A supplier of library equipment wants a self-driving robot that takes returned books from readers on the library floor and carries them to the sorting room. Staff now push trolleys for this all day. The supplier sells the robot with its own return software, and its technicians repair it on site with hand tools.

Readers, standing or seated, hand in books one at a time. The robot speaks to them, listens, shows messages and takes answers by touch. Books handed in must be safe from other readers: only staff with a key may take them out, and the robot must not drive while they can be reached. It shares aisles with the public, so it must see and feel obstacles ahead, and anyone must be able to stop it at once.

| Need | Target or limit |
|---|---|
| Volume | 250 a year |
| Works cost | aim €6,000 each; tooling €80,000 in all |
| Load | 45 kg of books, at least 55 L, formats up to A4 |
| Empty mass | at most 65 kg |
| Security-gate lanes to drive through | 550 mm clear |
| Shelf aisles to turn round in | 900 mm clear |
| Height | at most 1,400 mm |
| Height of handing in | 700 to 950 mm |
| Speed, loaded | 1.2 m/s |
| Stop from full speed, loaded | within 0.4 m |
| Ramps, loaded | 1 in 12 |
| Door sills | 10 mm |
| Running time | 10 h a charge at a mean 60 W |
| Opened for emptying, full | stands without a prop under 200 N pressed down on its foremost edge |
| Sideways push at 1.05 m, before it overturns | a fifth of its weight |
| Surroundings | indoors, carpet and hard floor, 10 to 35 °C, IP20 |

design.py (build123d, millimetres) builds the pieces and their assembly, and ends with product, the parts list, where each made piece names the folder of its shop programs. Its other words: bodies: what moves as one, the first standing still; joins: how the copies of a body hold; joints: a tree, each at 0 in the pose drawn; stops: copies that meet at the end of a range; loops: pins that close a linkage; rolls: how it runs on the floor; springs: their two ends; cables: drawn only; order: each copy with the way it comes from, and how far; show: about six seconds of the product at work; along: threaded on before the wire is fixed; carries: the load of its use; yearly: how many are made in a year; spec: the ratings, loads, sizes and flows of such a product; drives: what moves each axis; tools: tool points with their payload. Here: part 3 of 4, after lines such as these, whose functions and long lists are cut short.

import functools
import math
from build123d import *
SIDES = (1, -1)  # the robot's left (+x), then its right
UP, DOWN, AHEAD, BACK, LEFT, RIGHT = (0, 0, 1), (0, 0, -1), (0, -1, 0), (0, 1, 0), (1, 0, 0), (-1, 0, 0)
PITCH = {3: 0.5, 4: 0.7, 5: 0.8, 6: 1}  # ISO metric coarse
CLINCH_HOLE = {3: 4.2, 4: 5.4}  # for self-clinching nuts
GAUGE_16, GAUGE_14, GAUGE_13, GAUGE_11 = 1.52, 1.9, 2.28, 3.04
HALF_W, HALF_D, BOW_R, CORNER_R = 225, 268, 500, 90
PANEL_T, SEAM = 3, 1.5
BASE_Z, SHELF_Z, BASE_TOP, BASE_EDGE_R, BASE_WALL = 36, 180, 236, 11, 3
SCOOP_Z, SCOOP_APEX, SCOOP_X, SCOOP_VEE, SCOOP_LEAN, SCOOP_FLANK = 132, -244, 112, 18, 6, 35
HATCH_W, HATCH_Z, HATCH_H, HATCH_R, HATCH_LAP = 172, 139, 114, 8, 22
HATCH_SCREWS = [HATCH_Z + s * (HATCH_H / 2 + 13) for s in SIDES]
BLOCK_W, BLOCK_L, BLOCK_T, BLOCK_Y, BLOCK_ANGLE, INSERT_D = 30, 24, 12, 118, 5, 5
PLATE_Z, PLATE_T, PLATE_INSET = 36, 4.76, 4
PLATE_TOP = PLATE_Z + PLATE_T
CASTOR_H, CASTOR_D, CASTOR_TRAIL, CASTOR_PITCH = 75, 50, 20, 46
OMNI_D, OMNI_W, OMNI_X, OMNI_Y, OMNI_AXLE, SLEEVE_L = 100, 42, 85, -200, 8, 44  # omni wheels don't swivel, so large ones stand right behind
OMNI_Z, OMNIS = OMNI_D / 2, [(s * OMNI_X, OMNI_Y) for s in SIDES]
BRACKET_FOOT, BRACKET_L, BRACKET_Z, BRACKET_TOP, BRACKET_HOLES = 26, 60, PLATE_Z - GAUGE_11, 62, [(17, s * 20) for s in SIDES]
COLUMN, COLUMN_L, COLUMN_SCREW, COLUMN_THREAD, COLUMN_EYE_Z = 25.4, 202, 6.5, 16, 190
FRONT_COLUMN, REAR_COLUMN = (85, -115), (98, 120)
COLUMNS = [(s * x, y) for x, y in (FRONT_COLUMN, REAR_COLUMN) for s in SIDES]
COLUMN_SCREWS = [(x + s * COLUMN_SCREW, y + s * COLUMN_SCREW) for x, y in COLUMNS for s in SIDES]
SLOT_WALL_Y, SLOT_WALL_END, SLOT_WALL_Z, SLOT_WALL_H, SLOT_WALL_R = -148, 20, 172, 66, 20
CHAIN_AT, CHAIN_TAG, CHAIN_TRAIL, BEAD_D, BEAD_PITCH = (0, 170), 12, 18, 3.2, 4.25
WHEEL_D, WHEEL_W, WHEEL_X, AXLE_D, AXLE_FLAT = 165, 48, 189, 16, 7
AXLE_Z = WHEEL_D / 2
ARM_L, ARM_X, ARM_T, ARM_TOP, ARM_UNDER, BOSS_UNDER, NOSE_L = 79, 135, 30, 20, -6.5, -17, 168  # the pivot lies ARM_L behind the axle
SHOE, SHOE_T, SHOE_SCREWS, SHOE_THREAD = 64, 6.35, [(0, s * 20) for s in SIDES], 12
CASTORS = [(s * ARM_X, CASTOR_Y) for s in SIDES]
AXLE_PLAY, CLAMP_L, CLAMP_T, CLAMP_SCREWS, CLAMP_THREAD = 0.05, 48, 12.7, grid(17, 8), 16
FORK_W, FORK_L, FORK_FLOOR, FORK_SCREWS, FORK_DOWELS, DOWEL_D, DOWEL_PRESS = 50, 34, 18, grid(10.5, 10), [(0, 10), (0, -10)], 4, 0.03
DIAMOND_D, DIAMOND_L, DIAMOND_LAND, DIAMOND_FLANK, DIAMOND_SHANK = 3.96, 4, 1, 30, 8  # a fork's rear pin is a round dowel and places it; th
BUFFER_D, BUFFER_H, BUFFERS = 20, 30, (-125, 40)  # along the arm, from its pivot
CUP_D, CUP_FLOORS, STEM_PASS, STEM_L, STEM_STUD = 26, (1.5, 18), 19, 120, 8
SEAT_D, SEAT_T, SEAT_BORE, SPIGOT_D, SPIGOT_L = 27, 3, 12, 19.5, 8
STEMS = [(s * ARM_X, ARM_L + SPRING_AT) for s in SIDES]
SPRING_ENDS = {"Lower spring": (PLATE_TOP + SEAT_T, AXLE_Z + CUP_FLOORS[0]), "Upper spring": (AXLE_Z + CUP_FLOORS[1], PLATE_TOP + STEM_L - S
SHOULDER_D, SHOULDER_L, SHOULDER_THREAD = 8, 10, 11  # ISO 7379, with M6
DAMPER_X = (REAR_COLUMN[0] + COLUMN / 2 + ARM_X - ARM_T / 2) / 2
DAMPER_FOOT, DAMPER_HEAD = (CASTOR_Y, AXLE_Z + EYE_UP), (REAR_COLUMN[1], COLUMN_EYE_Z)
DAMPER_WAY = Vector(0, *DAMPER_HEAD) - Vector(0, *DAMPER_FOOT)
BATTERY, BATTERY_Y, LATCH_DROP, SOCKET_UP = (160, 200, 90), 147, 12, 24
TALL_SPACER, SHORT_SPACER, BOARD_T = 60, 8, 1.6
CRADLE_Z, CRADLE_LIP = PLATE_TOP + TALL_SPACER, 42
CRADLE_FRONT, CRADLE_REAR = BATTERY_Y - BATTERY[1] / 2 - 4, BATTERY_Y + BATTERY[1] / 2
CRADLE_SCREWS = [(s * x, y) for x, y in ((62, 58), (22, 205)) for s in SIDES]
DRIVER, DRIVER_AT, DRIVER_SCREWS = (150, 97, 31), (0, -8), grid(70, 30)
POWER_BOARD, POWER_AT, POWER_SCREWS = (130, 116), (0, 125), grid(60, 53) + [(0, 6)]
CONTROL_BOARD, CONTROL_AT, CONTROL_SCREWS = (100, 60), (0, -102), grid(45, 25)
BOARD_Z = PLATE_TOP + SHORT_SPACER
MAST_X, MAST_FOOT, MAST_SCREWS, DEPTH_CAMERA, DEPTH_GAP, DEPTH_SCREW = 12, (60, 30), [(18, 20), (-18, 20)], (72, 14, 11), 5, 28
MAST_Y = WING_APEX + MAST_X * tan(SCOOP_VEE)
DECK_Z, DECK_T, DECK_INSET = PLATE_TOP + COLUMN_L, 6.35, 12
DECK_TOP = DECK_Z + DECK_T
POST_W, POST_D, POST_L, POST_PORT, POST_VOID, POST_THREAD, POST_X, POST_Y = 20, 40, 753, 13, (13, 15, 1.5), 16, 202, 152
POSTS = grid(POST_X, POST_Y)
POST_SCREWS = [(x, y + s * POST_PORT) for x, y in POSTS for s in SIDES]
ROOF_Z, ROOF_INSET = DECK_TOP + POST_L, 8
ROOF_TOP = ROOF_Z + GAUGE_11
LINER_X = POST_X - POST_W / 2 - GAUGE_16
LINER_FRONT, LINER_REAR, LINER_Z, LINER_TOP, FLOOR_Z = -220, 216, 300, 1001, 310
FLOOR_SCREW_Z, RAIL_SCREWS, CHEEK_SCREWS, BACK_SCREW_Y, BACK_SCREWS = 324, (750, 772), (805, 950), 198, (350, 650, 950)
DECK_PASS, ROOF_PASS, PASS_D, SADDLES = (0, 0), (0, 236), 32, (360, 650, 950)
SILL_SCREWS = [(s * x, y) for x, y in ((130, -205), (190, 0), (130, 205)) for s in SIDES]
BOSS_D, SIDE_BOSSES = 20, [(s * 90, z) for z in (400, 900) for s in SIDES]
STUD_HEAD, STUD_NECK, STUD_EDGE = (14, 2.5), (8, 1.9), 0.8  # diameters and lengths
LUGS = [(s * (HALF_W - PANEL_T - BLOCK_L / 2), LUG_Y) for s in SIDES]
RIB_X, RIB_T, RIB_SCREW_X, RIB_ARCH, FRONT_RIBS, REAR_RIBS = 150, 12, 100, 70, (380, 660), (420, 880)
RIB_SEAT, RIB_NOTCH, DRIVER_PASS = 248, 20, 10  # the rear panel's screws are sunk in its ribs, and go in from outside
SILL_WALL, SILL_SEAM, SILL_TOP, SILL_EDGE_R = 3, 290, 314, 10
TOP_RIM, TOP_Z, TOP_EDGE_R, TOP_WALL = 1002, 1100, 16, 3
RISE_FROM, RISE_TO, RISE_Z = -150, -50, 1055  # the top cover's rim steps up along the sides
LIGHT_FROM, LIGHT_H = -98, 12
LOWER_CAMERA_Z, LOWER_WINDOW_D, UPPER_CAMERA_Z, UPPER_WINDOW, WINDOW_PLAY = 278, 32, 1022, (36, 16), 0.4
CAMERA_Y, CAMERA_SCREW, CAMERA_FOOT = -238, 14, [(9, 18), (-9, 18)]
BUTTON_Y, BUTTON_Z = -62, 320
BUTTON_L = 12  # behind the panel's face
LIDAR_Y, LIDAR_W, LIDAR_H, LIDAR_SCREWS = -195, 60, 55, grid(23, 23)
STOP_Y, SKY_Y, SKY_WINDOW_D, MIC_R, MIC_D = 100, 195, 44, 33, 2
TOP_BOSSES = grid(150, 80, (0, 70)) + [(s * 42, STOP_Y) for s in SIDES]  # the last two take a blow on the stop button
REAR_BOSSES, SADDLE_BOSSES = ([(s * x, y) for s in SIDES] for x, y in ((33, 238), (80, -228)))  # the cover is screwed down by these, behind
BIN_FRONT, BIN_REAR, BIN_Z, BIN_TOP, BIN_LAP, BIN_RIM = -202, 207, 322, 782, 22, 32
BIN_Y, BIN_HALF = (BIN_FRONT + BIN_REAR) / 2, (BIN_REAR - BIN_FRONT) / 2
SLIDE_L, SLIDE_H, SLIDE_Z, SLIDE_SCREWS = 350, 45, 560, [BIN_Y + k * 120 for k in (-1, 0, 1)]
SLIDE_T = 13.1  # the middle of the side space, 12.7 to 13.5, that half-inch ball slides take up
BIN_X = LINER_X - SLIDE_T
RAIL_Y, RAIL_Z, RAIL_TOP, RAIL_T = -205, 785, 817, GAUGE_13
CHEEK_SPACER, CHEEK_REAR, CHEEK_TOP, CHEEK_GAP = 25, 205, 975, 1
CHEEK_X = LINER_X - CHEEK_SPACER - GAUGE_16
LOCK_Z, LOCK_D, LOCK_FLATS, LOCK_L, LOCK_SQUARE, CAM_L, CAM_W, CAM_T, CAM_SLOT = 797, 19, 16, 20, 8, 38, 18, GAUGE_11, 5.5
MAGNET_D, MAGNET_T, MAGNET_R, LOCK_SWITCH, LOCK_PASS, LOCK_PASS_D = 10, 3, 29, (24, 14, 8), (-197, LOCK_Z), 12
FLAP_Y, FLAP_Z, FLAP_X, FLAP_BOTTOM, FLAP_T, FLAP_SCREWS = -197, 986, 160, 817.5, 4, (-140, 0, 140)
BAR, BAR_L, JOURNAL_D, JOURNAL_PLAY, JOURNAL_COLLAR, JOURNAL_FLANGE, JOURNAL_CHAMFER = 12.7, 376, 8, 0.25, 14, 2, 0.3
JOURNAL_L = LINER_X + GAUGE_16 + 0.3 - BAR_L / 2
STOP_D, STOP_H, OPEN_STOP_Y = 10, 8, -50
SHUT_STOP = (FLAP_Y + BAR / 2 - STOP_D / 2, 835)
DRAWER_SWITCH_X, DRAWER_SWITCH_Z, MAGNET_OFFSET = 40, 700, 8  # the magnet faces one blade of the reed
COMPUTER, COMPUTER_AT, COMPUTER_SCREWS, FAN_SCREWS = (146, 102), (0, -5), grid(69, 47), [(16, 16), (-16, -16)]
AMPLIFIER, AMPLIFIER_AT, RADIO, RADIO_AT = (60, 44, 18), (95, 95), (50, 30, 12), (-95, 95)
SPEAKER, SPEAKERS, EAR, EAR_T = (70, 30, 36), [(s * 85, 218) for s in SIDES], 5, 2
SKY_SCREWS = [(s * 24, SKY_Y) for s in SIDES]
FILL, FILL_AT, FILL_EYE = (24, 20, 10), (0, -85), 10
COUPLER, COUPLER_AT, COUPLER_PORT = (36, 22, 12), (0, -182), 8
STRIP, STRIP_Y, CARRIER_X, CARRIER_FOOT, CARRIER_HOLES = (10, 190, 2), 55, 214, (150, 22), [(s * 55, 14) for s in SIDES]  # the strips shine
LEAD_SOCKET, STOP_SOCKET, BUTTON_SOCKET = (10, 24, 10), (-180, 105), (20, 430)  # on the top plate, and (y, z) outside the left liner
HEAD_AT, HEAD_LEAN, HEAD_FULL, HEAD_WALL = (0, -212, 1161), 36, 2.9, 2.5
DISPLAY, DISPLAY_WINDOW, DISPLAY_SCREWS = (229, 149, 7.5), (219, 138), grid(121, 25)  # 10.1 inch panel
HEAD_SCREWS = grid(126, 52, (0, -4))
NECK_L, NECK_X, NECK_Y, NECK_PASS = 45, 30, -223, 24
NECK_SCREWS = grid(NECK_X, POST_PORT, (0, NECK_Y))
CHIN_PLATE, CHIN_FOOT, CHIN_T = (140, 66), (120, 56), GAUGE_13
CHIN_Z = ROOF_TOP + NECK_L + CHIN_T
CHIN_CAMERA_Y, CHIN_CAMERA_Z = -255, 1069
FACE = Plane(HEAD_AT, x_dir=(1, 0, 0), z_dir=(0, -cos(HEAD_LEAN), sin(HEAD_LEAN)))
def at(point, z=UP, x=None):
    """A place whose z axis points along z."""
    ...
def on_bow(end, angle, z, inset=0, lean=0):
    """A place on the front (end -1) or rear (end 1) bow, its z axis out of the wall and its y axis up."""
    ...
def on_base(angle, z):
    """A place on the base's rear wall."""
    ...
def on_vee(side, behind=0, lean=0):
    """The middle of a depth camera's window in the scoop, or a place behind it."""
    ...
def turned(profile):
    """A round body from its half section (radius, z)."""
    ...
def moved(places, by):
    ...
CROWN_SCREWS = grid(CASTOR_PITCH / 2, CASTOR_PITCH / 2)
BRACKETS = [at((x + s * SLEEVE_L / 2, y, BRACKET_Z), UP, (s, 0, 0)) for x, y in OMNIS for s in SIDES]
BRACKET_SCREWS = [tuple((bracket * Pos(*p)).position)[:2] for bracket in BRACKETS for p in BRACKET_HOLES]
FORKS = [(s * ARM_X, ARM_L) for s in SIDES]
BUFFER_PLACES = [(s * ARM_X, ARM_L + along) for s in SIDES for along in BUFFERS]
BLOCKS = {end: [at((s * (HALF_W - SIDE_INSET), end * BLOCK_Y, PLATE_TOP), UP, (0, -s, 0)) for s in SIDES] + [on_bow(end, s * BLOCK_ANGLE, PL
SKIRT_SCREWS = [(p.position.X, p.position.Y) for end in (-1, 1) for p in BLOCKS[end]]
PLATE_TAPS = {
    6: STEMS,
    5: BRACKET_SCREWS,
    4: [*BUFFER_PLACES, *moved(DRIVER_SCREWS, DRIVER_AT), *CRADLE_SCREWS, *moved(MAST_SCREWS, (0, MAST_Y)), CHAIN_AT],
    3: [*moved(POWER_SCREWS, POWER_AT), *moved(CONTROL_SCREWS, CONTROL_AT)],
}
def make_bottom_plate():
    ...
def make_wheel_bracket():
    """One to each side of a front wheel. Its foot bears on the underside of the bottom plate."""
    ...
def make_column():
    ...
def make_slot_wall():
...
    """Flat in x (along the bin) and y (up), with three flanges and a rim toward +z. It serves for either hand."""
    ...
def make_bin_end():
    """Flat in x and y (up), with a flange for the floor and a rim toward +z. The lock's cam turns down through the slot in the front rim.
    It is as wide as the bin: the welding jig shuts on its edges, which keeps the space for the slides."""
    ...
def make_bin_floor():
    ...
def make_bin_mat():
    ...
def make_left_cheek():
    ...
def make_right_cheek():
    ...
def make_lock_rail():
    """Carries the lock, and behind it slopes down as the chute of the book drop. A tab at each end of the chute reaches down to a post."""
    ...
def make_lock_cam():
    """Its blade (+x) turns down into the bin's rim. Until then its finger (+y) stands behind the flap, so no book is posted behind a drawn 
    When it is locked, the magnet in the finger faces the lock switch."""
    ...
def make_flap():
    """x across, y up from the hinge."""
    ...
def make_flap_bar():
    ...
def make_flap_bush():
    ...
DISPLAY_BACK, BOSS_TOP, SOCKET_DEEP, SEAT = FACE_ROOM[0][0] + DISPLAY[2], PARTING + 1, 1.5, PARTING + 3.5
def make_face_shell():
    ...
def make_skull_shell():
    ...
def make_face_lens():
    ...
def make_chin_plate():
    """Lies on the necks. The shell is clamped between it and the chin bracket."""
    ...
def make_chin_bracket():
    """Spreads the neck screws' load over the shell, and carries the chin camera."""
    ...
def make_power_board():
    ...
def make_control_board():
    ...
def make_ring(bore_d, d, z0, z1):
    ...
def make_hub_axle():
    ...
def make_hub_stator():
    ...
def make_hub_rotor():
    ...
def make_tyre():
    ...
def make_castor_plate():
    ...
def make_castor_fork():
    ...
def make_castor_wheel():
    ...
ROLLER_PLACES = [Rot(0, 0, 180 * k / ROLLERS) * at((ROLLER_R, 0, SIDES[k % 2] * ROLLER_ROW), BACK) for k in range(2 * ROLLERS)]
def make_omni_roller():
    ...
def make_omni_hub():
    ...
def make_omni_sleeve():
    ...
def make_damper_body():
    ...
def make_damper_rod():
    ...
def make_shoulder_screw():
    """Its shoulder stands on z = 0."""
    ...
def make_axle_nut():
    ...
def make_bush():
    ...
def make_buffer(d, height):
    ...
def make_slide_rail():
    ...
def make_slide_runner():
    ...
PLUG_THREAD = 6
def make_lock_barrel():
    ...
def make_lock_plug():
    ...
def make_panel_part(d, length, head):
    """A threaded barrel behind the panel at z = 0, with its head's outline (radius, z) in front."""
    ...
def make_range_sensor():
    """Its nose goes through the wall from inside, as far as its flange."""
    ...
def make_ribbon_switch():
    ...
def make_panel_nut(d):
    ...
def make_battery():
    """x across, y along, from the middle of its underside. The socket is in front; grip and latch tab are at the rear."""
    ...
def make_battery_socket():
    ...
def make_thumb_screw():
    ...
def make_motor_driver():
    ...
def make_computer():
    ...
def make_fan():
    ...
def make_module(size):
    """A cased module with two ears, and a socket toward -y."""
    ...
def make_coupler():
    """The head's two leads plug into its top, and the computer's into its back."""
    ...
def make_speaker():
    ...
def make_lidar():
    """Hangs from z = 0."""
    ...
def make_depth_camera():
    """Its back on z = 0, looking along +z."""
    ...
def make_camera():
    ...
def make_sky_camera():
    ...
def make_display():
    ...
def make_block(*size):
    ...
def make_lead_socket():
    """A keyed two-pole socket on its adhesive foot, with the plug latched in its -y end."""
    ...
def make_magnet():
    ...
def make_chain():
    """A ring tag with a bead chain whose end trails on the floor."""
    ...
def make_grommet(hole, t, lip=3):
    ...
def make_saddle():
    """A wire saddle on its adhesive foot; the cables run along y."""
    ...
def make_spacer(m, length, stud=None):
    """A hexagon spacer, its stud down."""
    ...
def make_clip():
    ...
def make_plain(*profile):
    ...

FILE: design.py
@functools.cache
def make_screw(name):
    """A standard screw by its name, such as ISO7380 M4x8."""
    standard, size = name.split()
    d, length = map(float, size.lstrip("M").split("x"))
    head_d, head_h, key = {"ISO4762": {3: (5.5, 3, 2.5), 4: (7, 4, 3), 6: (10, 6, 5), 8: (13, 8, 6)}, "ISO7380": {3: (5.7, 1.65, 2), 4: (7.6, 2.2, 2.5), 5: (9.5, 2.75, 3), 6: (10.5, 3.3, 4)}, "ISO10642": {6: (13.4, 0, 4)}, "TAPPING": {2.9: (5.5, 2.4, 1.6), 4.2: (8, 3.5, 2.4)}}[standard][d]
    r, point = head_d / 2, (0.4, 0.8) if standard == "TAPPING" else (0.1, 0.1)
    head = {"ISO4762": [(d / 2, 0), (r, 0), (r, 0.9 * head_h), (0.9 * r, head_h)], "ISO10642": [(d / 2, d / 2 - r), (r, 0)]}.get(standard, [(d / 2, 0), (r, 0), (r, 0.25 * head_h), (0.8 * r, 0.7 * head_h), (0.5 * r, head_h)])
    with BuildPart() as screw:
        add(turned([(0, -length), (d / 2 - point[0] * d, -length), (d / 2, point[1] * d - length), *head, (0, head_h)]))
        with BuildSketch(Plane.XY.offset(head_h)):
            RegularPolygon(key / 2, 6, major_radius=False)
        extrude(amount=-0.55 * (head_h or d / 2), mode=Mode.SUBTRACT)
    return screw.part


# ---------------------------------------------------------------- Where the copies stand


def standing(places, z, out=UP):
    return [at((x, y, z), out) for x, y in places]


def outward(side, x, y, z, way=1):
    """A place on one side of the robot, its z axis outward (way 1) or inward (way -1)."""
    return at((side * x, y, z), (side * way, 0, 0), DOWN)


def on_liner(places, inside=0):
    """Places (y, z) on the inner face of both liner sides."""
    return [outward(s, LINER_X - inside, y, z, -1) for s in SIDES for y, z in places]


def behind(place, by):
    """A place behind another, facing the other way."""
    return place * Pos(0, 0, -by) * Rot(180, 0, 0)


HERE = [Location()]
HUBS = [outward(s, WHEEL_X, 0, AXLE_Z) for s in SIDES]
ARMS = [Plane.YZ.offset(s * ARM_X).location * Pos(ARM_L, AXLE_Z) for s in SIDES]
CLAMP_Z = AXLE_Z - AXLE_FLAT - CLAMP_T
PINS = [outward(s, ARM_X + FORK_W / 2, ARM_L, AXLE_Z, -1) for s in SIDES]
BOARD_SCREWS = PLATE_TAPS[3]
WALL_PLACES = [outward(s, FRONT_COLUMN[0] + COLUMN / 2 + PANEL_T, FRONT_COLUMN[1], COLUMN_EYE_Z) for s in SIDES]
SOCKET_PLACE = at((0, CRADLE_FRONT, CRADLE_Z + SOCKET_UP), AHEAD)
LATCH_Z = CRADLE_Z + GAUGE_14 - LATCH_DROP
SHELL_BLOCKS = [*BLOCKS[-1], *BLOCKS[1], *[behind(on_base(0, z), BASE_WALL + 0.3) for z in HATCH_SCREWS]]
DEPTH_CAMERAS = [*[on_vee(s, DEPTH_GAP + DEPTH_CAMERA[2]) for s in SIDES], at((0, CHIN_CAMERA_Y, CHIN_CAMERA_Z), AHEAD)]
CAMERAS = [at((0, CAMERA_Y, z), AHEAD) for z in (LOWER_CAMERA_Z, UPPER_CAMERA_Z)]
SLIDES = [Pos(s * LINER_X, 0, SLIDE_Z) * Rot(0, 90 + 90 * s, 0) for s in SIDES]
LOCK = at((0, RAIL_Y, LOCK_Z), AHEAD)
BUTTON_PLACE, STOP_PLACE = at((HALF_W, BUTTON_Y, BUTTON_Z), (1, 0, 0)), Pos(0, STOP_Y, TOP_Z)
COMPUTER_Z = ROOF_TOP + SHORT_SPACER
FAN_Z = COMPUTER_Z + BOARD_T + 14
PANE_BACK = FLAP_Y + BAR / 2 + FLAP_T
LIGHT_Z = RISE_Z - SEAM - LIGHT_H / 2
CHEEK_PLACES = [(s * POST_Y, z) for s in SIDES for z in CHEEK_SCREWS]
OMNI_HUBS = [outward(s, OMNI_X, OMNI_Y, OMNI_Z) for s in SIDES]
STUDS = [outward(s, LINER_X + GAUGE_16 - STUD_NECK[1], y, z) for s in SIDES for y, z in SIDE_BOSSES]

PLACES = {
    "Bottom plate": [Pos(0, 0, PLATE_Z)],
    "Wheel bracket": BRACKETS,
    **{name: OMNI_HUBS for name in ("Omni sleeve", "Omni hub")},
    "Omni roller": [hub * place for hub in OMNI_HUBS for place in ROLLER_PLACES],
    "Axle nut": [hub * Pos(0, 0, SLEEVE_L / 2 + GAUGE_11) for hub in OMNI_HUBS],
    "Castor shoe": standing(CASTORS, CASTOR_H),
    **{name: standing(CASTORS, 0) for name in ("Castor plate", "Castor fork")},
    "Castor wheel": [at((x, y + CASTOR_TRAIL, CASTOR_D / 2), (1, 0, 0)) for x, y in CASTORS],
    "Buffer": standing(BUFFER_PLACES, PLATE_TOP),
    "Pivot fork": standing(FORKS, AXLE_Z),
    "Fork dowel": standing(moved(FORKS, FORK_DOWELS[0]), PLATE_Z + 0.5),
    "Diamond pin": standing(moved(FORKS, FORK_DOWELS[1]), PLATE_TOP),
    "Swing arm": ARMS,
    "Spring stem": standing(STEMS, PLATE_TOP),
    "Spring seat": standing(STEMS, PLATE_TOP + SEAT_T) + standing(STEMS, PLATE_TOP + STEM_L - SEAT_T, DOWN),
    **{name: standing(STEMS, foot) for name, (foot, _) in SPRING_ENDS.items()},
    "Stem washer": standing(STEMS, PLATE_TOP + STEM_L),
    **{name: [at((s * DAMPER_X, *DAMPER_FOOT), DAMPER_WAY) for s in SIDES] for name in ("Damper body", "Damper rod")},
    "Damper screw": [place for s in SIDES for place in (outward(s, ARM_X - ARM_T / 2, *DAMPER_FOOT, -1), outward(s, REAR_COLUMN[0] + COLUMN / 2, *DAMPER_HEAD))],
    "Pivot bush": [at((x + k * ARM_T / 2, y, AXLE_Z), (k, 0, 0)) for x, y in FORKS for k in SIDES],
    "Pivot pin": PINS,

    "Pivot clip": [pin * Pos(0, 0, PIN_GROOVE) * Rot(0, 0, 90) for pin in PINS],
    "Axle clamp": [at((s * ARM_X, 0, CLAMP_Z), UP, BACK) for s in SIDES],
    **{name: HUBS for name in ("Hub axle", "Hub stator", "Hub encoder", "Hub rotor", "Hub magnets", "Tyre")},
    "Hub bearing": [hub * Pos(0, 0, z) for hub in HUBS for z in (-22, 10)],
    "Column": standing(COLUMNS, PLATE_TOP),
    "Motor driver": [Pos(*DRIVER_AT, PLATE_TOP)],
    "Board spacer": standing(BOARD_SCREWS, PLATE_TOP),
    "Power board": [Pos(*POWER_AT, BOARD_Z)],
    "Control board": [Pos(*CONTROL_AT, BOARD_Z)],
    "Tall spacer": standing(CRADLE_SCREWS, PLATE_TOP),
    "Battery cradle": [Pos(0, 0, CRADLE_Z)],
    "Battery socket": [SOCKET_PLACE],
    "Socket pin": [SOCKET_PLACE * Pos(*pole) for pole in POLES],
    "Socket nut": [behind(SOCKET_PLACE * Pos(x, y), GAUGE_14) for x, y in SOCKET_SCREWS],
    "Latch nut": [at((0, CRADLE_REAR - GAUGE_14, LATCH_Z), AHEAD)],
    "Battery": [Pos(0, BATTERY_Y, CRADLE_Z + GAUGE_14)],
    "Thumb screw": [at((0, CRADLE_REAR + 3, LATCH_Z), BACK)],
    "Camera mast": [Pos(0, MAST_Y, PLATE_TOP)],
    "Depth camera": DEPTH_CAMERAS,
    "Antistatic chain": [Pos(*CHAIN_AT, PLATE_Z)],
    "Slot wall": [Pos(0, 0, SLOT_WALL_Z)],
    "Wall washer": WALL_PLACES,
    **{name: HERE for name in ("Front shell", "Rear shell", "Ribbon switch", "Bumper", "Sill", "Liner back", "Left cheek", "Right cheek", "Lock rail", "Left shell", "Right shell", "Left light guide", "Right light guide", "Top cover", "Drawer front")},
    "Shell block": SHELL_BLOCKS,
    "Block insert": [behind(block, 0) for block in SHELL_BLOCKS],
    "Depth window": [on_vee(s, lean=SCOOP_LEAN) for s in SIDES],
    "Range sensor": [RANGE_PLACE, *REAR_RANGES],
    "Key switch": [KEY_PLACE],
    "Charging jack": [JACK_PLACE],
    "Jack nut": [JACK_PLACE * Pos(0, 0, -BASE_WALL - 0.1)],
    "Switch nut": [KEY_PLACE * Pos(0, 0, -BASE_WALL - 0.14), BUTTON_PLACE * Pos(0, 0, -PANEL_T), LOCK * Pos(0, 0, -RAIL_T)],
    "Battery cover": [on_base(0, HATCH_Z)],
    "Deck": [Pos(0, 0, DECK_Z)],
    "Deck grommet": [Pos(*DECK_PASS, DECK_Z)],
    "Post": [at((x, y, DECK_TOP), UP, (x, 0, 0)) for x, y in POSTS],
    "Lidar": [Pos(0, LIDAR_Y, DECK_Z)],
    "Lower window": [LOWER_EYE],
    "Camera bracket": [Pos(0, CAMERA_Y, z) for z in (DECK_TOP, ROOF_TOP)],
    "Camera": CAMERAS,
    "Liner side": [Plane.YZ.offset(x).location for x in (LINER_X, -LINER_X - GAUGE_16)],
    "Liner nut": [outward(s, LINER_X + 2 * GAUGE_16, BACK_SCREW_Y, z) for s in SIDES for z in BACK_SCREWS],
    "Rear nut": [at((x, LINER_REAR, z), AHEAD) for x, z in REAR_SCREWS],
    "Wire saddle": [at((ROOF_PASS[0], LINER_REAR + GAUGE_16, z), BACK) for z in SADDLES],
    "Liner floor": [Pos(0, 0, FLOOR_Z)],
    **{name: SLIDES for name in ("Slide rail", "Slide runner")},
    "Drawer switch": [at((DRAWER_SWITCH_X, LINER_REAR + GAUGE_16, DRAWER_SWITCH_Z), BACK)],
    **{name: [LOCK] for name in ("Lock barrel", "Lock plug")},
    "Lock cam": [LOCK * Pos(0, 0, -LOCK_L - CAM_T)],
    "Cam magnet": [LOCK * Pos(0, MAGNET_R, -LOCK_L - MAGNET_T)],
    "Lock switch": [behind(LOCK * Pos(MAGNET_R, 0), RAIL_T)],
    "Liner grommet": [outward(1, LINER_X, *LOCK_PASS)],
    "Cam washer": [behind(LOCK, LOCK_L + CAM_T)],
    "Flap bar": [Pos(0, FLAP_Y, FLAP_Z)],
    "Flap": [at((0, PANE_BACK, FLAP_Z), AHEAD)],
    "Flap washer": [at((x, PANE_BACK, FLAP_Z), BACK) for x in FLAP_SCREWS],
    "Flap bush": [outward(s, BAR_L / 2 + JOURNAL_L, FLAP_Y, FLAP_Z, -1) for s in SIDES],
    "Cheek spacer": on_liner(CHEEK_PLACES),
    "Flap buffer": on_liner([SHUT_STOP], LINER_X - CHEEK_X),
    "Buffer nut": [outward(s, CHEEK_X + GAUGE_16, *SHUT_STOP) for s in SIDES],
    "Flap stop": [Pos(0, OPEN_STOP_Y, ROOF_Z)],
    "Top plate": [Pos(0, 0, ROOF_Z)],
    "Roof grommet": [Pos(*ROOF_PASS, ROOF_Z)],
    "Lug nut": standing(LUGS, ROOF_Z, DOWN),
    "Light carrier": CARRIERS,
    "Lead socket": [Pos(*STOP_SOCKET, ROOF_TOP), outward(1, LINER_X + GAUGE_16, *BUTTON_SOCKET)],
    "Computer spacer": standing(moved(COMPUTER_SCREWS, COMPUTER_AT), ROOF_TOP),
    "Computer": [Pos(*COMPUTER_AT, COMPUTER_Z)],
    "Fan": [Pos(*COMPUTER_AT, FAN_Z)],
    "Amplifier": [Pos(*AMPLIFIER_AT, ROOF_TOP)],
    "Radio": [Pos(*RADIO_AT, ROOF_TOP)],
    "Fill sensor": [Pos(*FILL_AT, ROOF_TOP)],
    "Head coupler": [Pos(*COUPLER_AT, ROOF_TOP)],
    "Speaker": standing(SPEAKERS, ROOF_TOP),
    "Sky spacer": standing(SKY_SCREWS, ROOF_TOP),
    "Sky camera": [Pos(0, SKY_Y, ROOF_TOP + TALL_SPACER)],
    "Top boss": standing(REAR_BOSSES + TOP_BOSSES, ROOF_TOP),
    "Saddle boss": standing(SADDLE_BOSSES, ROOF_TOP),
    "Boss insert": standing(REAR_BOSSES + SADDLE_BOSSES, ROOF_TOP, DOWN),
    "Upper window": [UPPER_EYE],
    "Sky window": [Pos(0, SKY_Y, TOP_Z)],
    "Microphone array": [Pos(0, SKY_Y, TOP_Z - TOP_WALL)],
    "Stop button": [STOP_PLACE],
    "Stop nut": [STOP_PLACE * Pos(0, 0, -TOP_WALL)],
    "Side boss": [outward(s, LINER_X + GAUGE_16, y, z) for s in SIDES for y, z in SIDE_BOSSES],
    "Shell stud": STUDS,
    "Side lug": [at((x, y, ROOF_TOP), UP, BACK) for x, y in LUGS],
    "Light strip": [outward(s, CARRIER_X, STRIP_Y, LIGHT_Z) for s in SIDES],
    "Power button": [BUTTON_PLACE],
    "Rear panel": [on_bow(1, 0, REAR_MIDDLE, PANEL_T)],
    "Rear rib": [Pos(0, 0, z) for z in REAR_RIBS],
    "Bin side": [at((s * BIN_X, BIN_Y, BIN_Z), (-s, 0, 0), (0, -s, 0)) for s in SIDES],
    "Bin end": [at((0, y, BIN_Z), (0, s, 0), (-s, 0, 0)) for s, y in zip(SIDES, (BIN_FRONT, BIN_REAR))],
    "Bin floor": [Pos(0, BIN_Y, BIN_Z + GAUGE_16)],
    "Bin mat": [Pos(0, BIN_Y, BIN_Z + GAUGE_16 + GAUGE_13)],
    "Drawer magnet": [at((DRAWER_SWITCH_X, BIN_REAR, DRAWER_SWITCH_Z + MAGNET_OFFSET), BACK)],
    "Front rib": [Pos(0, 0, z) * Rot(0, 0, 180) for z in FRONT_RIBS],
    **{name: [FACE.location] for name in ("Face shell", "Skull shell", "Face lens")},
    "Head insert": [behind(FACE.location * Pos(x, y), BOSS_TOP) for x, y in HEAD_SCREWS],
    "Display": [FACE.location * Pos(0, 0, -DISPLAY_BACK)],
    "Chin bracket": [Pos(0, NECK_Y, CHIN_Z + HEAD_WALL)],
    **{name: [Pos(0, NECK_Y, CHIN_Z - CHIN_T)] for name in ("Chin plate", "Chin grommet")},
    "Neck": [at((s * NECK_X, NECK_Y, ROOF_TOP), UP, (s, 0, 0)) for s in SIDES],
}

# The screws of the running gear, the lock's cam and the flap's journals are set with thread-locker
SCREWS = {
    "Axle screw": ("ISO4762 M8x65", [behind(hub, SLEEVE_L / 2 + GAUGE_11) for hub in OMNI_HUBS]),
    "Bracket screw": ("ISO7380 M5x10", standing(BRACKET_SCREWS, BRACKET_Z, DOWN)),
    "Stem screw": ("ISO7380 M6x12", standing(STEMS, PLATE_TOP + STEM_L + 1.6)),
    "Shoe screw": ("ISO10642 M6x16", standing([p for castor in CASTORS for p in moved(SHOE_SCREWS, castor)], CASTOR_H, DOWN)),
    "Castor screw": ("ISO7380 M6x12", standing([p for castor in CASTORS for p in moved(CROWN_SCREWS, castor)], CASTOR_H - 3, DOWN)),
    "Clamp screw": ("ISO4762 M6x25", [at((s * ARM_X + x, y, CLAMP_Z), DOWN) for s in SIDES for y, x in CLAMP_SCREWS]),
    "Fork screw": ("ISO7380 M6x16", standing([p for fork in FORKS for p in moved(FORK_SCREWS, fork)], PLATE_Z, DOWN)),
    "Column screw": ("ISO7380 M6x16", standing(COLUMN_SCREWS, PLATE_Z, DOWN)),
    "Driver screw": ("ISO7380 M4x8", standing(moved(DRIVER_SCREWS, DRIVER_AT), PLATE_TOP + 3)),
    "Board screw": ("ISO7380 M3x6", standing(BOARD_SCREWS, BOARD_Z + BOARD_T)),
    "Cradle screw": ("ISO7380 M4x8", standing(CRADLE_SCREWS, CRADLE_Z + GAUGE_14)),
    "Socket screw": ("ISO7380 M3x6", [SOCKET_PLACE * Pos(x, y, SOCKET_T) for x, y in SOCKET_SCREWS]),
    "Mast screw": ("ISO7380 M4x6", standing(moved(MAST_SCREWS, (0, MAST_Y)), PLATE_TOP + GAUGE_14)),
    "Depth screw": ("ISO7380 M3x6", [behind(camera * Pos(k * DEPTH_SCREW, 0), t) for camera, t in zip(DEPTH_CAMERAS, (GAUGE_14, GAUGE_14, CHIN_T)) for k in SIDES]),
    "Chain screw": ("ISO7380 M4x6", standing([CHAIN_AT], PLATE_Z - 1, DOWN)),
    "Wall screw": ("ISO7380 M6x12", [place * Pos(0, 0, 1.6) for place in WALL_PLACES]),
    "Skirt screw": ("ISO7380 M4x12", standing(SKIRT_SCREWS, PLATE_Z, DOWN)),
    "Cover screw": ("ISO7380 M4x16", [on_base(0, z) * Pos(0, 0, PANEL_T) for z in HATCH_SCREWS]),
    "Post screw": ("ISO10642 M6x20", standing(POST_SCREWS, DECK_Z, DOWN)),
    "Sill screw": ("ISO7380 M4x10", standing(SILL_SCREWS, DECK_Z - SILL_WALL, DOWN)),
    "Lidar screw": ("ISO7380 M3x12", standing(moved(LIDAR_SCREWS, (0, LIDAR_Y)), DECK_TOP)),
    "Camera screw": ("ISO7380 M3x6", [behind(camera * Pos(k * CAMERA_SCREW, 0), GAUGE_16) for camera in CAMERAS for k in SIDES]),
    "Foot screw": ("ISO7380 M3x5", [p for z in (DECK_TOP, ROOF_TOP) for p in standing(CAMERA_SCREWS, z + GAUGE_16)]),
    "Deck screw": ("ISO4762 M6x20", standing(COLUMN_SCREWS, DECK_TOP)),
    "Liner screw": ("ISO7380 M4x8", on_liner([(POST_Y, z) for z in RAIL_SCREWS])),
    "Cheek screw": ("ISO7380 M4x8", on_liner(CHEEK_PLACES, LINER_X - CHEEK_X)),
    "Back screw": ("ISO7380 M4x6", on_liner([(BACK_SCREW_Y, z) for z in BACK_SCREWS])),
    "Floor screw": ("ISO7380 M4x10", on_liner([(s * POST_Y, FLOOR_SCREW_Z) for s in SIDES], GAUGE_16)),
    "Slide screw": ("ISO7380 M5x10", on_liner([(s * POST_Y, SLIDE_Z) for s in SIDES], 1.5)),
    "Rail screw": ("ISO7380 M4x10", on_liner([(-POST_Y, z) for z in RAIL_SCREWS], RAIL_T)),
    "Cam screw": ("ISO7380 M4x8", [behind(LOCK, LOCK_L + CAM_T + 1)]),
    "Pane screw": ("ISO7380 M4x10", [at((x, PANE_BACK + 0.8, FLAP_Z), BACK) for x in FLAP_SCREWS]),
    "Journal screw": ("ISO7380 M4x16", [outward(s, BAR_L / 2 + JOURNAL_L + JOURNAL_FLANGE, FLAP_Y, FLAP_Z) for s in SIDES]),
    "Roof screw": ("ISO7380 M6x16", standing(POST_SCREWS, ROOF_TOP)),
    "Computer screw": ("ISO7380 M3x6", standing(moved(COMPUTER_SCREWS, COMPUTER_AT), COMPUTER_Z + BOARD_T)),
    "Fan screw": ("ISO7380 M3x16", standing(moved(FAN_SCREWS, COMPUTER_AT), FAN_Z + 10)),
    "Module screw": ("ISO7380 M3x5", standing(MODULE_SCREWS, ROOF_TOP + EAR_T)),
    "Sky screw": ("ISO7380 M3x6", standing(SKY_SCREWS, ROOF_TOP + TALL_SPACER + EAR_T)),
    "Carrier screw": ("ISO7380 M3x5", standing(CARRIER_SCREWS, ROOF_TOP + GAUGE_16)),
    "Top screw": ("ISO7380 M4x10", standing(REAR_BOSSES + SADDLE_BOSSES, ROOF_Z, DOWN)),
    "Side screw": ("TAPPING 4.2x16", [behind(stud, STUD_HEAD[1]) for stud in STUDS]),
    "Lug screw": ("ISO7380 M4x20", standing(LUGS, ROOF_TOP + BLOCK_T)),
    "Rear screw": ("ISO7380 M4x35", [at((x, RIB_SEAT, z), BACK) for x, z in REAR_SCREWS]),
    "Front screw": ("TAPPING 4.2x16", [at((s * RIB_SCREW_X, BIN_FRONT + GAUGE_16, z + RIB_T / 2), BACK) for z in FRONT_RIBS for s in SIDES]),
    "Bin screw": ("ISO7380 M4x6", on_liner([(y, SLIDE_Z) for y in SLIDE_SCREWS], SLIDE_T + GAUGE_16)),
    "Display screw": ("TAPPING 2.9x8", [behind(FACE.location * Pos(x, y), DISPLAY_BACK + 1.5) for x, y in DISPLAY_SCREWS]),
    "Head screw": ("ISO7380 M3x8", [behind(FACE.location * Pos(x, y), SEAT) for x, y in HEAD_SCREWS]),
    "Chin screw": ("ISO7380 M6x16", standing(NECK_SCREWS, CHIN_Z + HEAD_WALL + CHIN_T)),
    "Neck screw": ("ISO7380 M6x16", standing(NECK_SCREWS, ROOF_Z, DOWN)),
}
PLACES |= {name: places for name, (_, places) in SCREWS.items()}


def copies(name, piece=None):
    piece = piece or make_screw(SCREWS[name][0])
    return [place * piece for place in PLACES[name]]


def clinch_nut(m):
    d, high = {3: (6.3, 1.5), 4: (7.9, 2)}[m]
    return make_plain((m / 2, -0.9), (CLINCH_HOLE[m] / 2, -0.9), (CLINCH_HOLE[m] / 2, 0), (d / 2, 0), (d / 2, high), (m / 2, high))


if __name__ == "__main__":
    assembly = Compound(children=[
        *copies("Bottom plate", make_bottom_plate()),  # Bottom plate
        *copies("Wheel bracket", make_wheel_bracket()),  # Wheel bracket
        *copies("Omni sleeve", make_omni_sleeve()),  # Omni sleeve
        *copies("Omni hub", make_omni_hub()),  # Omni hub
        *copies("Omni roller", make_omni_roller()),  # Omni roller
        *copies("Axle nut", make_axle_nut()),  # Axle nut
        *copies("Castor shoe", make_castor_shoe()),  # Castor shoe
        *copies("Castor plate", make_castor_plate()),  # Castor plate
        *copies("Castor fork", make_castor_fork()),  # Castor fork
        *copies("Castor wheel", make_castor_wheel()),  # Castor wheel
        *copies("Buffer", make_buffer(BUFFER_D, BUFFER_H)),  # Buffer
        *copies("Pivot fork", make_pivot_fork()),  # Pivot fork
        *copies("Fork dowel", make_plain((0, 0), (1.6, 0), (2, 0.4), (2, 11.6), (1.6, 12), (0, 12))),  # Fork dowel
        *copies("Diamond pin", make_diamond_pin()),  # Diamond pin
        *copies("Swing arm", make_swing_arm()),  # Swing arm
        *copies("Spring stem", make_spacer(6, STEM_L, STEM_STUD)),  # Spring stem
        *copies("Spring seat", make_spring_seat()),  # Spring seat
        *copies("Lower spring", make_lower_spring()),  # Lower spring
        *copies("Upper spring", make_upper_spring()),  # Upper spring
        *copies("Stem washer", make_ring(6.4, 18, 0, 1.6)),  # Stem washer
        *copies("Damper body", make_damper_body()),  # Damper body
        *copies("Damper rod", make_damper_rod()),  # Damper rod
        *copies("Damper screw", make_shoulder_screw()),  # Damper screw
        *copies("Pivot bush", make_bush()),  # Pivot bush
        *copies("Pivot pin", make_pivot_pin()),  # Pivot pin
        *copies("Pivot clip", make_clip()),  # Pivot clip
        *copies("Axle clamp", make_axle_clamp()),  # Axle clamp
        *copies("Hub axle", make_hub_axle()),  # Hub axle
        *copies("Hub stator", make_hub_stator()),  # Hub stator
        *copies("Hub encoder", make_ring(22, 40, 2, 6)),  # Hub encoder
        *copies("Hub rotor", make_hub_rotor()),  # Hub rotor
        *copies("Hub magnets", make_ring(116, 122, -13, 13)),  # Hub magnets
        *copies("Tyre", make_tyre()),  # Tyre
        *copies("Hub bearing", make_ring(17, 35, 0, 10)),  # Hub bearing
        *copies("Column", make_column()),  # Column
        *copies("Motor driver", make_motor_driver()),  # Motor driver
        *copies("Board spacer", make_spacer(3, SHORT_SPACER)),  # Board spacer
        *copies("Power board", make_power_board()),  # Power board
        *copies("Control board", make_control_board()),  # Control board
        *copies("Tall spacer", make_spacer(4, TALL_SPACER)),  # Tall spacer
        *copies("Battery cradle", make_battery_cradle()),  # Battery cradle
        *copies("Battery socket", make_battery_socket()),  # Battery socket
        *copies("Socket pin", make_plain((0, -20), (1.3, -20), (2, -19), (2, 16), (0, 16))),  # Socket pin
        *copies("Socket nut", clinch_nut(3)),  # Socket nut
        *copies("Latch nut", clinch_nut(4)),  # Latch nut
        *copies("Battery", make_battery()),  # Battery
        *copies("Thumb screw", make_thumb_screw()),  # Thumb screw
        *copies("Camera mast", make_camera_mast()),  # Camera mast
        *copies("Depth camera", make_depth_camera()),  # Depth camera
        *copies("Antistatic chain", make_chain()),  # Antistatic chain
        *copies("Slot wall", make_slot_wall()),  # Slot wall
        *copies("Wall washer", make_ring(6.4, 18, 0, 1.6)),  # Wall washer
        *copies("Front shell", make_front_shell()),  # Front shell
        *copies("Rear shell", make_rear_shell()),  # Rear shell
        *copies("Ribbon switch", make_ribbon_switch()),  # Ribbon switch
        *copies("Bumper", make_bumper()),  # Bumper
        *copies("Sill", make_sill()),  # Sill
        *copies("Liner back", make_liner_back()),  # Liner back
        *copies("Left cheek", make_left_cheek()),  # Left cheek
        *copies("Right cheek", make_right_cheek()),  # Right cheek
        *copies("Lock rail", make_lock_rail()),  # Lock rail
        *copies("Left shell", make_left_shell()),  # Left shell
        *copies("Right shell", make_right_shell()),  # Right shell
        *copies("Left light guide", make_left_light_guide()),  # Left light guide
        *copies("Right light guide", make_right_light_guide()),  # Right light guide
        *copies("Top cover", make_top_cover()),  # Top cover
        *copies("Drawer front", make_drawer_front()),  # Drawer front
        *copies("Shell block", make_shell_block()),  # Shell block
        *copies("Block insert", make_ring(4, INSERT_D, -8, 0)),  # Block insert
        *copies("Depth window", make_depth_window()),  # Depth window
        *copies("Range sensor", make_range_sensor()),  # Range sensor
        *copies("Key switch", make_panel_part(19, 30, [(11, 0), (10, 2.5), (0, 2.5)])),  # Key switch
        *copies("Charging jack", make_panel_part(16, 22, [(9.5, 0), (9.5, 2), (7.5, 2), (7.5, 6), (6, 6), (6, -4), (0, -4)])),  # Charging jack
        *copies("Jack nut", make_panel_nut(16)),  # Jack nut
        *copies("Switch nut", make_panel_nut(19)),  # Switch nut
        *copies("Battery cover", make_battery_cover()),  # Battery cover
        *copies("Deck", make_deck()),  # Deck
        *copies("Deck grommet", make_grommet(PASS_D + 12, DECK_T)),  # Deck grommet
        *copies("Post", make_post()),  # Post
        *copies("Lidar", make_lidar()),  # Lidar
        *copies("Lower window", make_lower_window()),  # Lower window
        *copies("Camera bracket", make_camera_bracket()),  # Camera bracket
        *copies("Camera", make_camera()),  # Camera
        *copies("Liner side", make_liner_side()),  # Liner side
        *copies("Liner nut", clinch_nut(4)),  # Liner nut
        *copies("Rear nut", clinch_nut(4)),  # Rear nut
        *copies("Wire saddle", make_saddle()),  # Wire saddle
        *copies("Liner floor", make_liner_floor()),  # Liner floor
        *copies("Slide rail", make_slide_rail()),  # Slide rail
        *copies("Slide runner", make_slide_runner()),  # Slide runner
        *copies("Drawer switch", make_block(14, 30, 8)),  # Drawer switch
        *copies("Lock barrel", make_lock_barrel()),  # Lock barrel
        *copies("Lock plug", make_lock_plug()),  # Lock plug
        *copies("Lock cam", make_lock_cam()),  # Lock cam
        *copies("Cam magnet", make_magnet()),  # Cam magnet
        *copies("Lock switch", make_block(*LOCK_SWITCH)),  # Lock switch
        *copies("Liner grommet", make_grommet(LOCK_PASS_D, GAUGE_16, 1.5)),  # Liner grommet
        *copies("Cam washer", make_ring(4.3, 12, 0, 1)),  # Cam washer
        *copies("Flap bar", make_flap_bar()),  # Flap bar
        *copies("Flap", make_flap()),  # Flap
        *copies("Flap washer", make_ring(4.3, 9, 0, 0.8)),  # Flap washer
        *copies("Flap bush", make_flap_bush()),  # Flap bush
        *copies("Cheek spacer", make_spacer(4, CHEEK_SPACER, 8)),  # Cheek spacer
        *copies("Flap buffer", make_buffer(STOP_D, STOP_H)),  # Flap buffer
        *copies("Buffer nut", clinch_nut(4)),  # Buffer nut
        *copies("Flap stop", make_plain((0, 0), (0, -STOP_H), (4.2, -STOP_H), (STOP_D / 2, 0))),  # Flap stop
        *copies("Top plate", make_top_plate()),  # Top plate
        *copies("Roof grommet", make_grommet(PASS_D, GAUGE_11)),  # Roof grommet
        *copies("Lug nut", clinch_nut(4)),  # Lug nut
        *copies("Light carrier", make_light_carrier()),  # Light carrier
        *copies("Lead socket", make_lead_socket()),  # Lead socket
        *copies("Computer spacer", make_spacer(3, SHORT_SPACER)),  # Computer spacer
        *copies("Computer", make_computer()),  # Computer
        *copies("Fan", make_fan()),  # Fan
        *copies("Amplifier", make_module(AMPLIFIER)),  # Amplifier
        *copies("Radio", make_module(RADIO)),  # Radio
        *copies("Fill sensor", make_module(FILL)),  # Fill sensor
        *copies("Head coupler", make_coupler()),  # Head coupler
        *copies("Speaker", make_speaker()),  # Speaker
        *copies("Sky spacer", make_spacer(3, TALL_SPACER)),  # Sky spacer
        *copies("Sky camera", make_sky_camera()),  # Sky camera
        *copies("Top boss", make_top_boss()),  # Top boss
        *copies("Saddle boss", make_saddle_boss()),  # Saddle boss
        *copies("Boss insert", make_ring(4, INSERT_D, -8, 0)),  # Boss insert
        *copies("Upper window", make_upper_window()),  # Upper window
        *copies("Sky window", make_sky_window()),  # Sky window
        *copies("Microphone array", make_ring(SKY_WINDOW_D + 6, 2 * MIC_R + 14, -5, 0)),  # Microphone array
        *copies("Stop button", make_panel_part(22, 40, [(14, 0), (14, 3), (9, 3), (9, 9), (16, 9), (16, 14), (12, 17), (0, 18)])),  # Stop button
        *copies("Stop nut", make_panel_nut(22)),  # Stop nut
        *copies("Side boss", make_side_boss()),  # Side boss
        *copies("Shell stud", make_shell_stud()),  # Shell stud
        *copies("Side lug", make_shell_block()),  # Side lug
        *copies("Light strip", make_block(*STRIP)),  # Light strip
        *copies("Power button", make_panel_part(19, BUTTON_L, [(11, 0), (9.5, 1.8), (8, 1.8), (8, 1.2), (0, 1.2)])),  # Power button
        *copies("Rear panel", make_rear_panel()),  # Rear panel

        *copies("Rear rib", make_rear_rib()),  # Rear rib
        *copies("Bin side", make_bin_side()),  # Bin side
        *copies("Bin end", make_bin_end()),  # Bin end
        *copies("Bin floor", make_bin_floor()),  # Bin floor
        *copies("Bin mat", make_bin_mat()),  # Bin mat
        *copies("Drawer magnet", make_magnet()),  # Drawer magnet
        *copies("Front rib", make_front_rib()),  # Front rib
        *copies("Face shell", make_face_shell()),  # Face shell
        *copies("Skull shell", make_skull_shell()),  # Skull shell
        *copies("Face lens", make_face_lens()),  # Face lens
        *copies("Head insert", make_ring(3, 4, -6, 0)),  # Head insert
        *copies("Display", make_display()),  # Display
        *copies("Chin bracket", make_chin_bracket()),  # Chin bracket
        *copies("Chin plate", make_chin_plate()),  # Chin plate
        *copies("Chin grommet", make_grommet(NECK_PASS, 2 * CHIN_T + HEAD_WALL, 2)),  # Chin grommet
        *copies("Neck", make_neck()),  # Neck
        *copies("Axle screw"),  # Axle screw
        *copies("Bracket screw"),  # Bracket screw
        *copies("Stem screw"),  # Stem screw
        *copies("Shoe screw"),  # Shoe screw
        *copies("Castor screw"),  # Castor screw
        *copies("Clamp screw"),  # Clamp screw
        *copies("Fork screw"),  # Fork screw
        *copies("Column screw"),  # Column screw
        *copies("Driver screw"),  # Driver screw
        *copies("Board screw"),  # Board screw
        *copies("Cradle screw"),  # Cradle screw
        *copies("Socket screw"),  # Socket screw
        *copies("Mast screw"),  # Mast screw
        *copies("Depth screw"),  # Depth screw
        *copies("Chain screw"),  # Chain screw
        *copies("Wall screw"),  # Wall screw
        *copies("Skirt screw"),  # Skirt screw
        *copies("Cover screw"),  # Cover screw
        *copies("Post screw"),  # Post screw
        *copies("Sill screw"),  # Sill screw
        *copies("Lidar screw"),  # Lidar screw
        *copies("Camera screw"),  # Camera screw
        *copies("Foot screw"),  # Foot screw
        *copies("Deck screw"),  # Deck screw
        *copies("Liner screw"),  # Liner screw
        *copies("Cheek screw"),  # Cheek screw
        *copies("Back screw"),  # Back screw
        *copies("Floor screw"),  # Floor screw
        *copies("Slide screw"),  # Slide screw
        *copies("Rail screw"),  # Rail screw
        *copies("Cam screw"),  # Cam screw
        *copies("Pane screw"),  # Pane screw
        *copies("Journal screw"),  # Journal screw
        *copies("Roof screw"),  # Roof screw
        *copies("Computer screw"),  # Computer screw
        *copies("Fan screw"),  # Fan screw
        *copies("Module screw"),  # Module screw
        *copies("Sky screw"),  # Sky screw
        *copies("Carrier screw"),  # Carrier screw
        *copies("Top screw"),  # Top screw
        *copies("Side screw"),  # Side screw
        *copies("Lug screw"),  # Lug screw
        *copies("Rear screw"),  # Rear screw
        *copies("Front screw"),  # Front screw
        *copies("Bin screw"),  # Bin screw
        *copies("Display screw"),  # Display screw
        *copies("Head screw"),  # Head screw
        *copies("Chin screw"),  # Chin screw
        *copies("Neck screw"),  # Neck screw
    ])


# ---------------------------------------------------------------- The product


def every(*names):
    return [f"{name}-{k + 1}" for name in names for k in range(len(PLACES[name]))]


def some(name, *numbers):
    return [f"{name}-{k}" for k in numbers]


def share(name, k, parts=2):
    """The kth half (or other share) of a piece's copies."""
    count = len(PLACES[name]) // parts
    return every(name)[(k - 1) * count:k * count]


def put(names, way=UP, travel=40):
    return {"put": [names] if isinstance(names, str) else names, "from": list(way), "travel": travel}


def axially(names, travel=30, sign=1):
    """Steps that bring copies in along their own z axes, those that point the same way together."""
    ways = {}
    for copy in names:
        name, number = copy.rsplit("-", 1)
        way = Plane(PLACES[name][int(number) - 1]).z_dir * sign
        ways.setdefault(tuple(round(v, 5) + 0 for v in way), []).append(copy)
    return [put(group, way, travel) for way, group in ways.items()]


def screws(*names):
    return axially(every(*names))


def from_inside(names, *way_out, along=30):
    """Screws that are brought into a closed room by these moves, then along their axes."""
    return [{"put": step["put"], "path": [[along * v for v in step["from"]], *way_out]} for step in axially(names)]


def group(name, first, *steps):
    return {"group": name, "steps": [{"put": [first]}, *steps]}


def thread(d, pitch, start, end, male=False):
    return {"male": male, "d": d, "pitch": pitch, "from": list(start), "to": list(end)}


def tapped_down(m, places, top, depth):
    return [thread(m, PITCH[m], (x, y, top), (x, y, top - depth)) for x, y in places]


def made(material, finish, *names):
    return {name: {"folder": name.lower().replace(" ", "_"), "material": material, "finish": finish} for name in names}


def bought(what, finish, material, grams, threads=None):
    return {"bought": what, "finish": finish, "material": material, "grams": grams} | ({"threads": threads} if threads else {})


def panel_part(what, finish, grams, d, length):
    return bought(what, finish, "brass C360", grams, [thread(d, 1, (0, 0, 0), (0, 0, -length), True)])


def panel_nut(d):
    return bought(f"panel nut M{d}x1", "nickel", "brass C360", round(d / 7, 1), [thread(d, 1, (0, 0, 0), (0, 0, -3))])


def buffer(d, height, grams):
    return bought(f"rubber buffer {d} x {height} with M4 stud", "black rubber", "rubber NR", grams, [thread(4, PITCH[4], (0, 0, 0), (0, 0, -6), True)])


def spacer(m, length, grams, stud=None):
    return bought(f"hexagon spacer M{m}x{length}, male and female", "nickel", "brass C360", grams, [thread(m, PITCH[m], (0, 0, 0), (0, 0, -(stud or m + 1)), True), *tapped_down(m, [(0, 0)], length, 2 * m)])


WHITE, SMOKED, BLACK, GREY = "#ebe8e0 plastic", "#0b0c10 plastic", "black plastic", "#8f8d87 paint"
HUB = "6.5 inch brushless hub motor 24 V 200 W, 5 N m, with Hall sensors, 4096 count encoder, two 6003-2RS bearings and tyre"
CASTOR = "swivel castor 50 mm with ball race and polyurethane wheel, plate 60 x 60, 50 kg"
OMNI = "double-row omni wheel 100 mm with polyurethane rollers, two ball bearings and a sleeve for an 8 mm axle, 60 kg"
DAMPER = "hydraulic damper 19 mm with two eyes for 8 mm pins, stroke 25, 2 N s/mm in compression and 6 in extension, 800 N"
SLIDE = "ball slide 350 long and 45 high for a side space of 12.7 to 13.5, travel 225, push to open, with end stops and release lever, 68 kg a pair"
BATTERY_SOCKET = "blind-mate battery socket with floating contacts, 2 poles 40 A"
CAM_LOCK = "cam lock 19 mm, 20 long, quarter turn, whose key comes out only when it is locked"

pieces = {
    **made("mild steel S235", "black paint", "Bottom plate", "Chin plate"),
    **made("mild steel S235", "zinc steel", "Wheel bracket", "Castor shoe", "Battery cradle", "Camera mast"),
    **made("mild steel S235", "#f2f0ea paint", "Lock rail"),
    **made("stainless steel 303", "stainless steel", "Pivot pin"),
    **made("stainless steel 304", "stainless steel", "Lock cam"),
    **made("spring steel", "steel", "Lower spring", "Upper spring"),
    **made("aluminium 6061-T6", "aluminium", "Pivot fork", "Swing arm", "Axle clamp", "Column", "Deck"),
    **made("aluminium 6061-T6", "black paint", "Flap bar"),
    **made("aluminium 6063-T6", "aluminium", "Post"),
    **made("aluminium 6063-T6", "black paint", "Neck"),
    **made("aluminium 5052-H32", "aluminium", "Top plate", "Camera bracket", "Chin bracket", "Light carrier", "Bin side", "Bin end", "Bin floor"),
    **made("aluminium 5052-H32", "black paint", "Left cheek", "Right cheek"),
    **made("aluminium 5052-H32", GREY, "Liner side", "Liner back", "Liner floor"),
    **made("ABS", WHITE, "Front shell", "Rear shell", "Battery cover", "Sill", "Left shell", "Right shell", "Rear panel", "Top cover", "Drawer front", "Face shell", "Skull shell"),
    **made("ABS", WHITE, "Shell block", "Side boss", "Top boss", "Saddle boss", "Front rib", "Rear rib"),
    "Side lug": {"folder": "shell_block", "material": "ABS", "finish": WHITE},
    **made("ABS", "#2a2a2a plastic", "Slot wall"),
    **made("rubber EPDM", "#a19d94 rubber", "Bumper"),
    **made("acrylic", SMOKED, "Flap", "Face lens", "Depth window", "Lower window", "Upper window", "Sky window"),
    **made("acrylic", "#9aaabb plastic", "Left light guide", "Right light guide"),
    **made("acetal (POM)", BLACK, "Flap bush", "Spring seat", "Shell stud"),
    **made("foam", "#3a3a3a rubber", "Bin mat"),
    **made("FR4", "green", "Power board", "Control board"),
    "Hub axle": bought(HUB, "steel", "steel C45", 270),
    "Hub stator": bought(HUB, "copper", "copper", 1150),
    "Hub encoder": bought(HUB, "green plastic", "PC", 10),
    "Hub bearing": bought(HUB, "steel", "bearing steel 100Cr6", 40),
    "Hub rotor": bought(HUB, "aluminium", "aluminium A380", 620),
    "Hub magnets": bought(HUB, "nickel", "sintered steel", 260),
    "Tyre": bought(HUB, "black rubber", "rubber", 560),
    "Castor plate": bought(CASTOR, "zinc steel", "mild steel S235", 130),
    "Castor fork": bought(CASTOR, "zinc steel", "mild steel S235", 120),
    "Castor wheel": bought(CASTOR, "#4a4540 rubber", "TPU", 55),
    "Omni sleeve": bought(OMNI, "steel", "steel C45", 23),
    "Omni hub": bought(OMNI, "black paint", "aluminium 6061-T6", 260),
    "Omni roller": bought(OMNI, "#4a4540 rubber", "TPU", 11),
    "Damper body": bought(DAMPER, "black paint", "mild steel S235", 85),
    "Damper rod": bought(DAMPER, "chrome", "steel C45", 27),
    "Damper screw": bought("shoulder screw ISO 7379 8 x 10, M6", "blackened steel", "alloy steel 42CrMo4", 12, [thread(6, PITCH[6], (0, 0, 0), (0, 0, -SHOULDER_THREAD), True)]),
    "Spring stem": spacer(6, STEM_L, 81, STEM_STUD) | {"finish": "zinc steel", "material": "free-cutting steel 11SMnPb30"},
    "Slide rail": bought(SLIDE, "zinc steel", "steel DC01", 350),
    "Slide runner": bought(SLIDE, "zinc steel", "steel DC01", 290, [thread(4, PITCH[4], (SLIDE_T, y, 0), (SLIDE_T - 4, y, 0)) for y in SLIDE_SCREWS]),
    "Lock barrel": panel_part(CAM_LOCK, "chrome", 27, LOCK_D, LOCK_L - 2),
    "Lock plug": bought(CAM_LOCK, "chrome", "brass C360", 22, tapped_down(4, [(0, 0)], PLUG_THREAD - LOCK_L, PLUG_THREAD + CAM_T - 0.2)),
    "Diamond pin": bought(f"diamond locating pin, hardened and ground: head {DIAMOND_D} (0/-0.01) x {DIAMOND_L} with lands of {DIAMOND_LAND}, shank {DOWEL_D} m6 x {DIAMOND_SHANK}", "steel", "tool steel O1", 1),
    "Pivot bush": bought("flanged plain bush 12 x 14 x 13, PTFE-lined bronze", "bronze", "phosphor bronze", 6),
    "Buffer": buffer(BUFFER_D, BUFFER_H, 15),
    "Flap buffer": buffer(STOP_D, STOP_H, 2),
    "Battery": bought("lithium-ion battery pack in a hard case, 7S 25.9 V 25.6 Ah 30 A, with protection board and thermistor", "#30343a plastic", "ABS", 4300),
    "Battery socket": bought(BATTERY_SOCKET, "#e0a010 plastic", "PA6-GF30 V0", 12),
    "Socket pin": bought(BATTERY_SOCKET, "brass", "brass C360", 3.5),
    "Thumb screw": bought("knurled thumb screw M4x8", "steel", "stainless steel 303", 9, [thread(4, PITCH[4], (0, 0, 0), (0, 0, -8), True)]),
    "Motor driver": bought("two-channel hub motor servo driver 20 to 48 V, 2 x 15 A, CAN, with dynamic braking on loss of supply", "black paint", "aluminium 6063-T6", 430),
    "Computer": bought("3.5 inch single-board computer 12 V 15 W, with expansion board, CAN and heat sink", "#1f5a3a plastic", "FR4", 260, tapped_down(3, FAN_SCREWS, BOARD_T + 14, 9)),
    "Fan": bought("fan 40 x 10, 12 V 1 W", BLACK, "PBT-GF30", 15),
    "Amplifier": bought("audio amplifier module 12 to 30 V, 2 x 20 W", BLACK, "ABS", 50),
    "Radio": bought("long-range radio module 5 V 0.5 W, with internal antenna", BLACK, "ABS", 25),
    "Speaker": bought("boxed loudspeaker 4 ohm 20 W", BLACK, "ABS", 90),
    "Microphone array": bought("six-microphone array, USB 5 V, with adhesive gasket", "#1f5a3a plastic", "FR4", 20),
    "Display": bought("10.1 inch display 1280 x 800 with projected-capacitive touch glass, for bonding to a cover of up to 2 mm acrylic, USB-C, 12 V 5 W", BLACK, "glass", 560),
    "Lidar": bought("2D lidar 270 degrees, 25 m, 12 V 2 W", SMOKED, "PC", 170, tapped_down(3, LIDAR_SCREWS, 0, 7)),
    "Depth camera": bought("stereo depth camera, USB 5 V 2 W", SMOKED, "aluminium A380", 25, tapped_down(3, [(s * DEPTH_SCREW, 0) for s in SIDES], 6, 6)),
    "Camera": bought("camera module, USB 5 V 1 W", BLACK, "ABS", 15, tapped_down(3, [(s * CAMERA_SCREW, 0) for s in SIDES], 6, 6)),
    "Sky camera": bought("infrared positioning camera, USB 5 V 2 W", BLACK, "ABS", 45),
    "Range sensor": bought("ultrasonic range sensor 10 mm, 5 V", "#77746e plastic", "ABS", 4),
    "Fill sensor": bought("time-of-flight distance sensor, 20 to 2000 mm, USB 5 V", BLACK, "ABS", 6),
    "Ribbon switch": bought("self-adhesive ribbon switch 14 x 4, normally open, with 8k2 end resistor and a lead from its back, 30 V 0.1 A", "#e0c010 plastic", "PVC", 45),
    "Head coupler": bought("screw-down feed-through coupler, one USB-C and one USB-A", BLACK, "ABS", 14),
    "Drawer switch": bought("self-adhesive reed switch, normally open, 30 V 0.5 A", BLACK, "ABS", 8),
    "Lock switch": bought("self-adhesive Hall switch 5 V, open collector, with lead and keyed plug", BLACK, "ABS", 6),
    "Lead socket": bought("keyed and latching two-pole wire-to-wire socket with its plug, on an adhesive foot, 30 V 5 A", "white plastic", "PA66", 3),
    "Light strip": bought("self-adhesive LED strip 12 V 2 W, 190 mm", "white plastic", "FR4", 5),
    "Stop button": panel_part("emergency stop button 22 mm, latching, normally closed, 30 V 3 A", "#c0281e plastic", 40, 22, 12),
    "Power button": panel_part("short-body push button 19 mm with a potted lead from its back, 24 V 1 A", "stainless steel", 14, 19, BUTTON_L),
    "Key switch": panel_part("key switch 19 mm, 30 V 5 A", "chrome", 35, 19, 12),
    "Charging jack": panel_part("charging socket GX16 with recessed female contacts, 2 poles, 29.4 V 7 A", "nickel", 14, 16, 10),
    "Stop nut": panel_nut(22),
    "Switch nut": panel_nut(19),
    "Jack nut": panel_nut(16),
    "Board spacer": spacer(3, SHORT_SPACER, 1.5),
    "Computer spacer": spacer(3, SHORT_SPACER, 1.5),
    "Tall spacer": spacer(4, TALL_SPACER, 20),
    "Sky spacer": spacer(3, TALL_SPACER, 12),
    "Cheek spacer": spacer(4, CHEEK_SPACER, 8, 8),
    "Wire saddle": bought("self-adhesive locking wire saddle 28 x 28", "white plastic", "PA66", 2),
    "Antistatic chain": bought("antistatic bead chain with ring tag", "nickel", "brass C260", 3),
    "Deck grommet": bought("open grommet for a 44 mm hole", "black rubber", "rubber EPDM", 6),
    "Roof grommet": bought("open grommet for a 32 mm hole", "black rubber", "rubber EPDM", 3),
    "Liner grommet": bought("open grommet for a 12 mm hole", "black rubber", "rubber EPDM", 1),
    "Chin grommet": bought("open grommet for a 24 mm hole in a wall of 7 mm", "black rubber", "rubber EPDM", 2),
    **{name: bought("large washer ISO 7093 M6", "zinc steel", "mild steel S235", 2.8) for name in ("Wall washer", "Stem washer")},
    "Cam washer": bought("large washer ISO 7093 M4", "zinc steel", "mild steel S235", 1),
    **{name: {"bought": what} for name, what in {
        "Latch nut": "CLINCH M4", "Liner nut": "CLINCH M4", "Rear nut": "CLINCH M4", "Buffer nut": "CLINCH M4", "Lug nut": "CLINCH M4", "Socket nut": "CLINCH M3",
        "Fork dowel": "ISO2338 4x12", "Pivot clip": "DIN6799 9", "Axle nut": "ISO7040 M8", "Drawer magnet": "MAGNET 10x3", "Cam magnet": "MAGNET 10x3",
        "Flap washer": "NYLON M4", "Block insert": "INSERT M4x8", "Boss insert": "INSERT M4x8", "Head insert": "INSERT M3x6", "Flap stop": "FOOT 10x8",
    }.items()},
    **{name: {"bought": what} for name, (what, _) in SCREWS.items()},
}
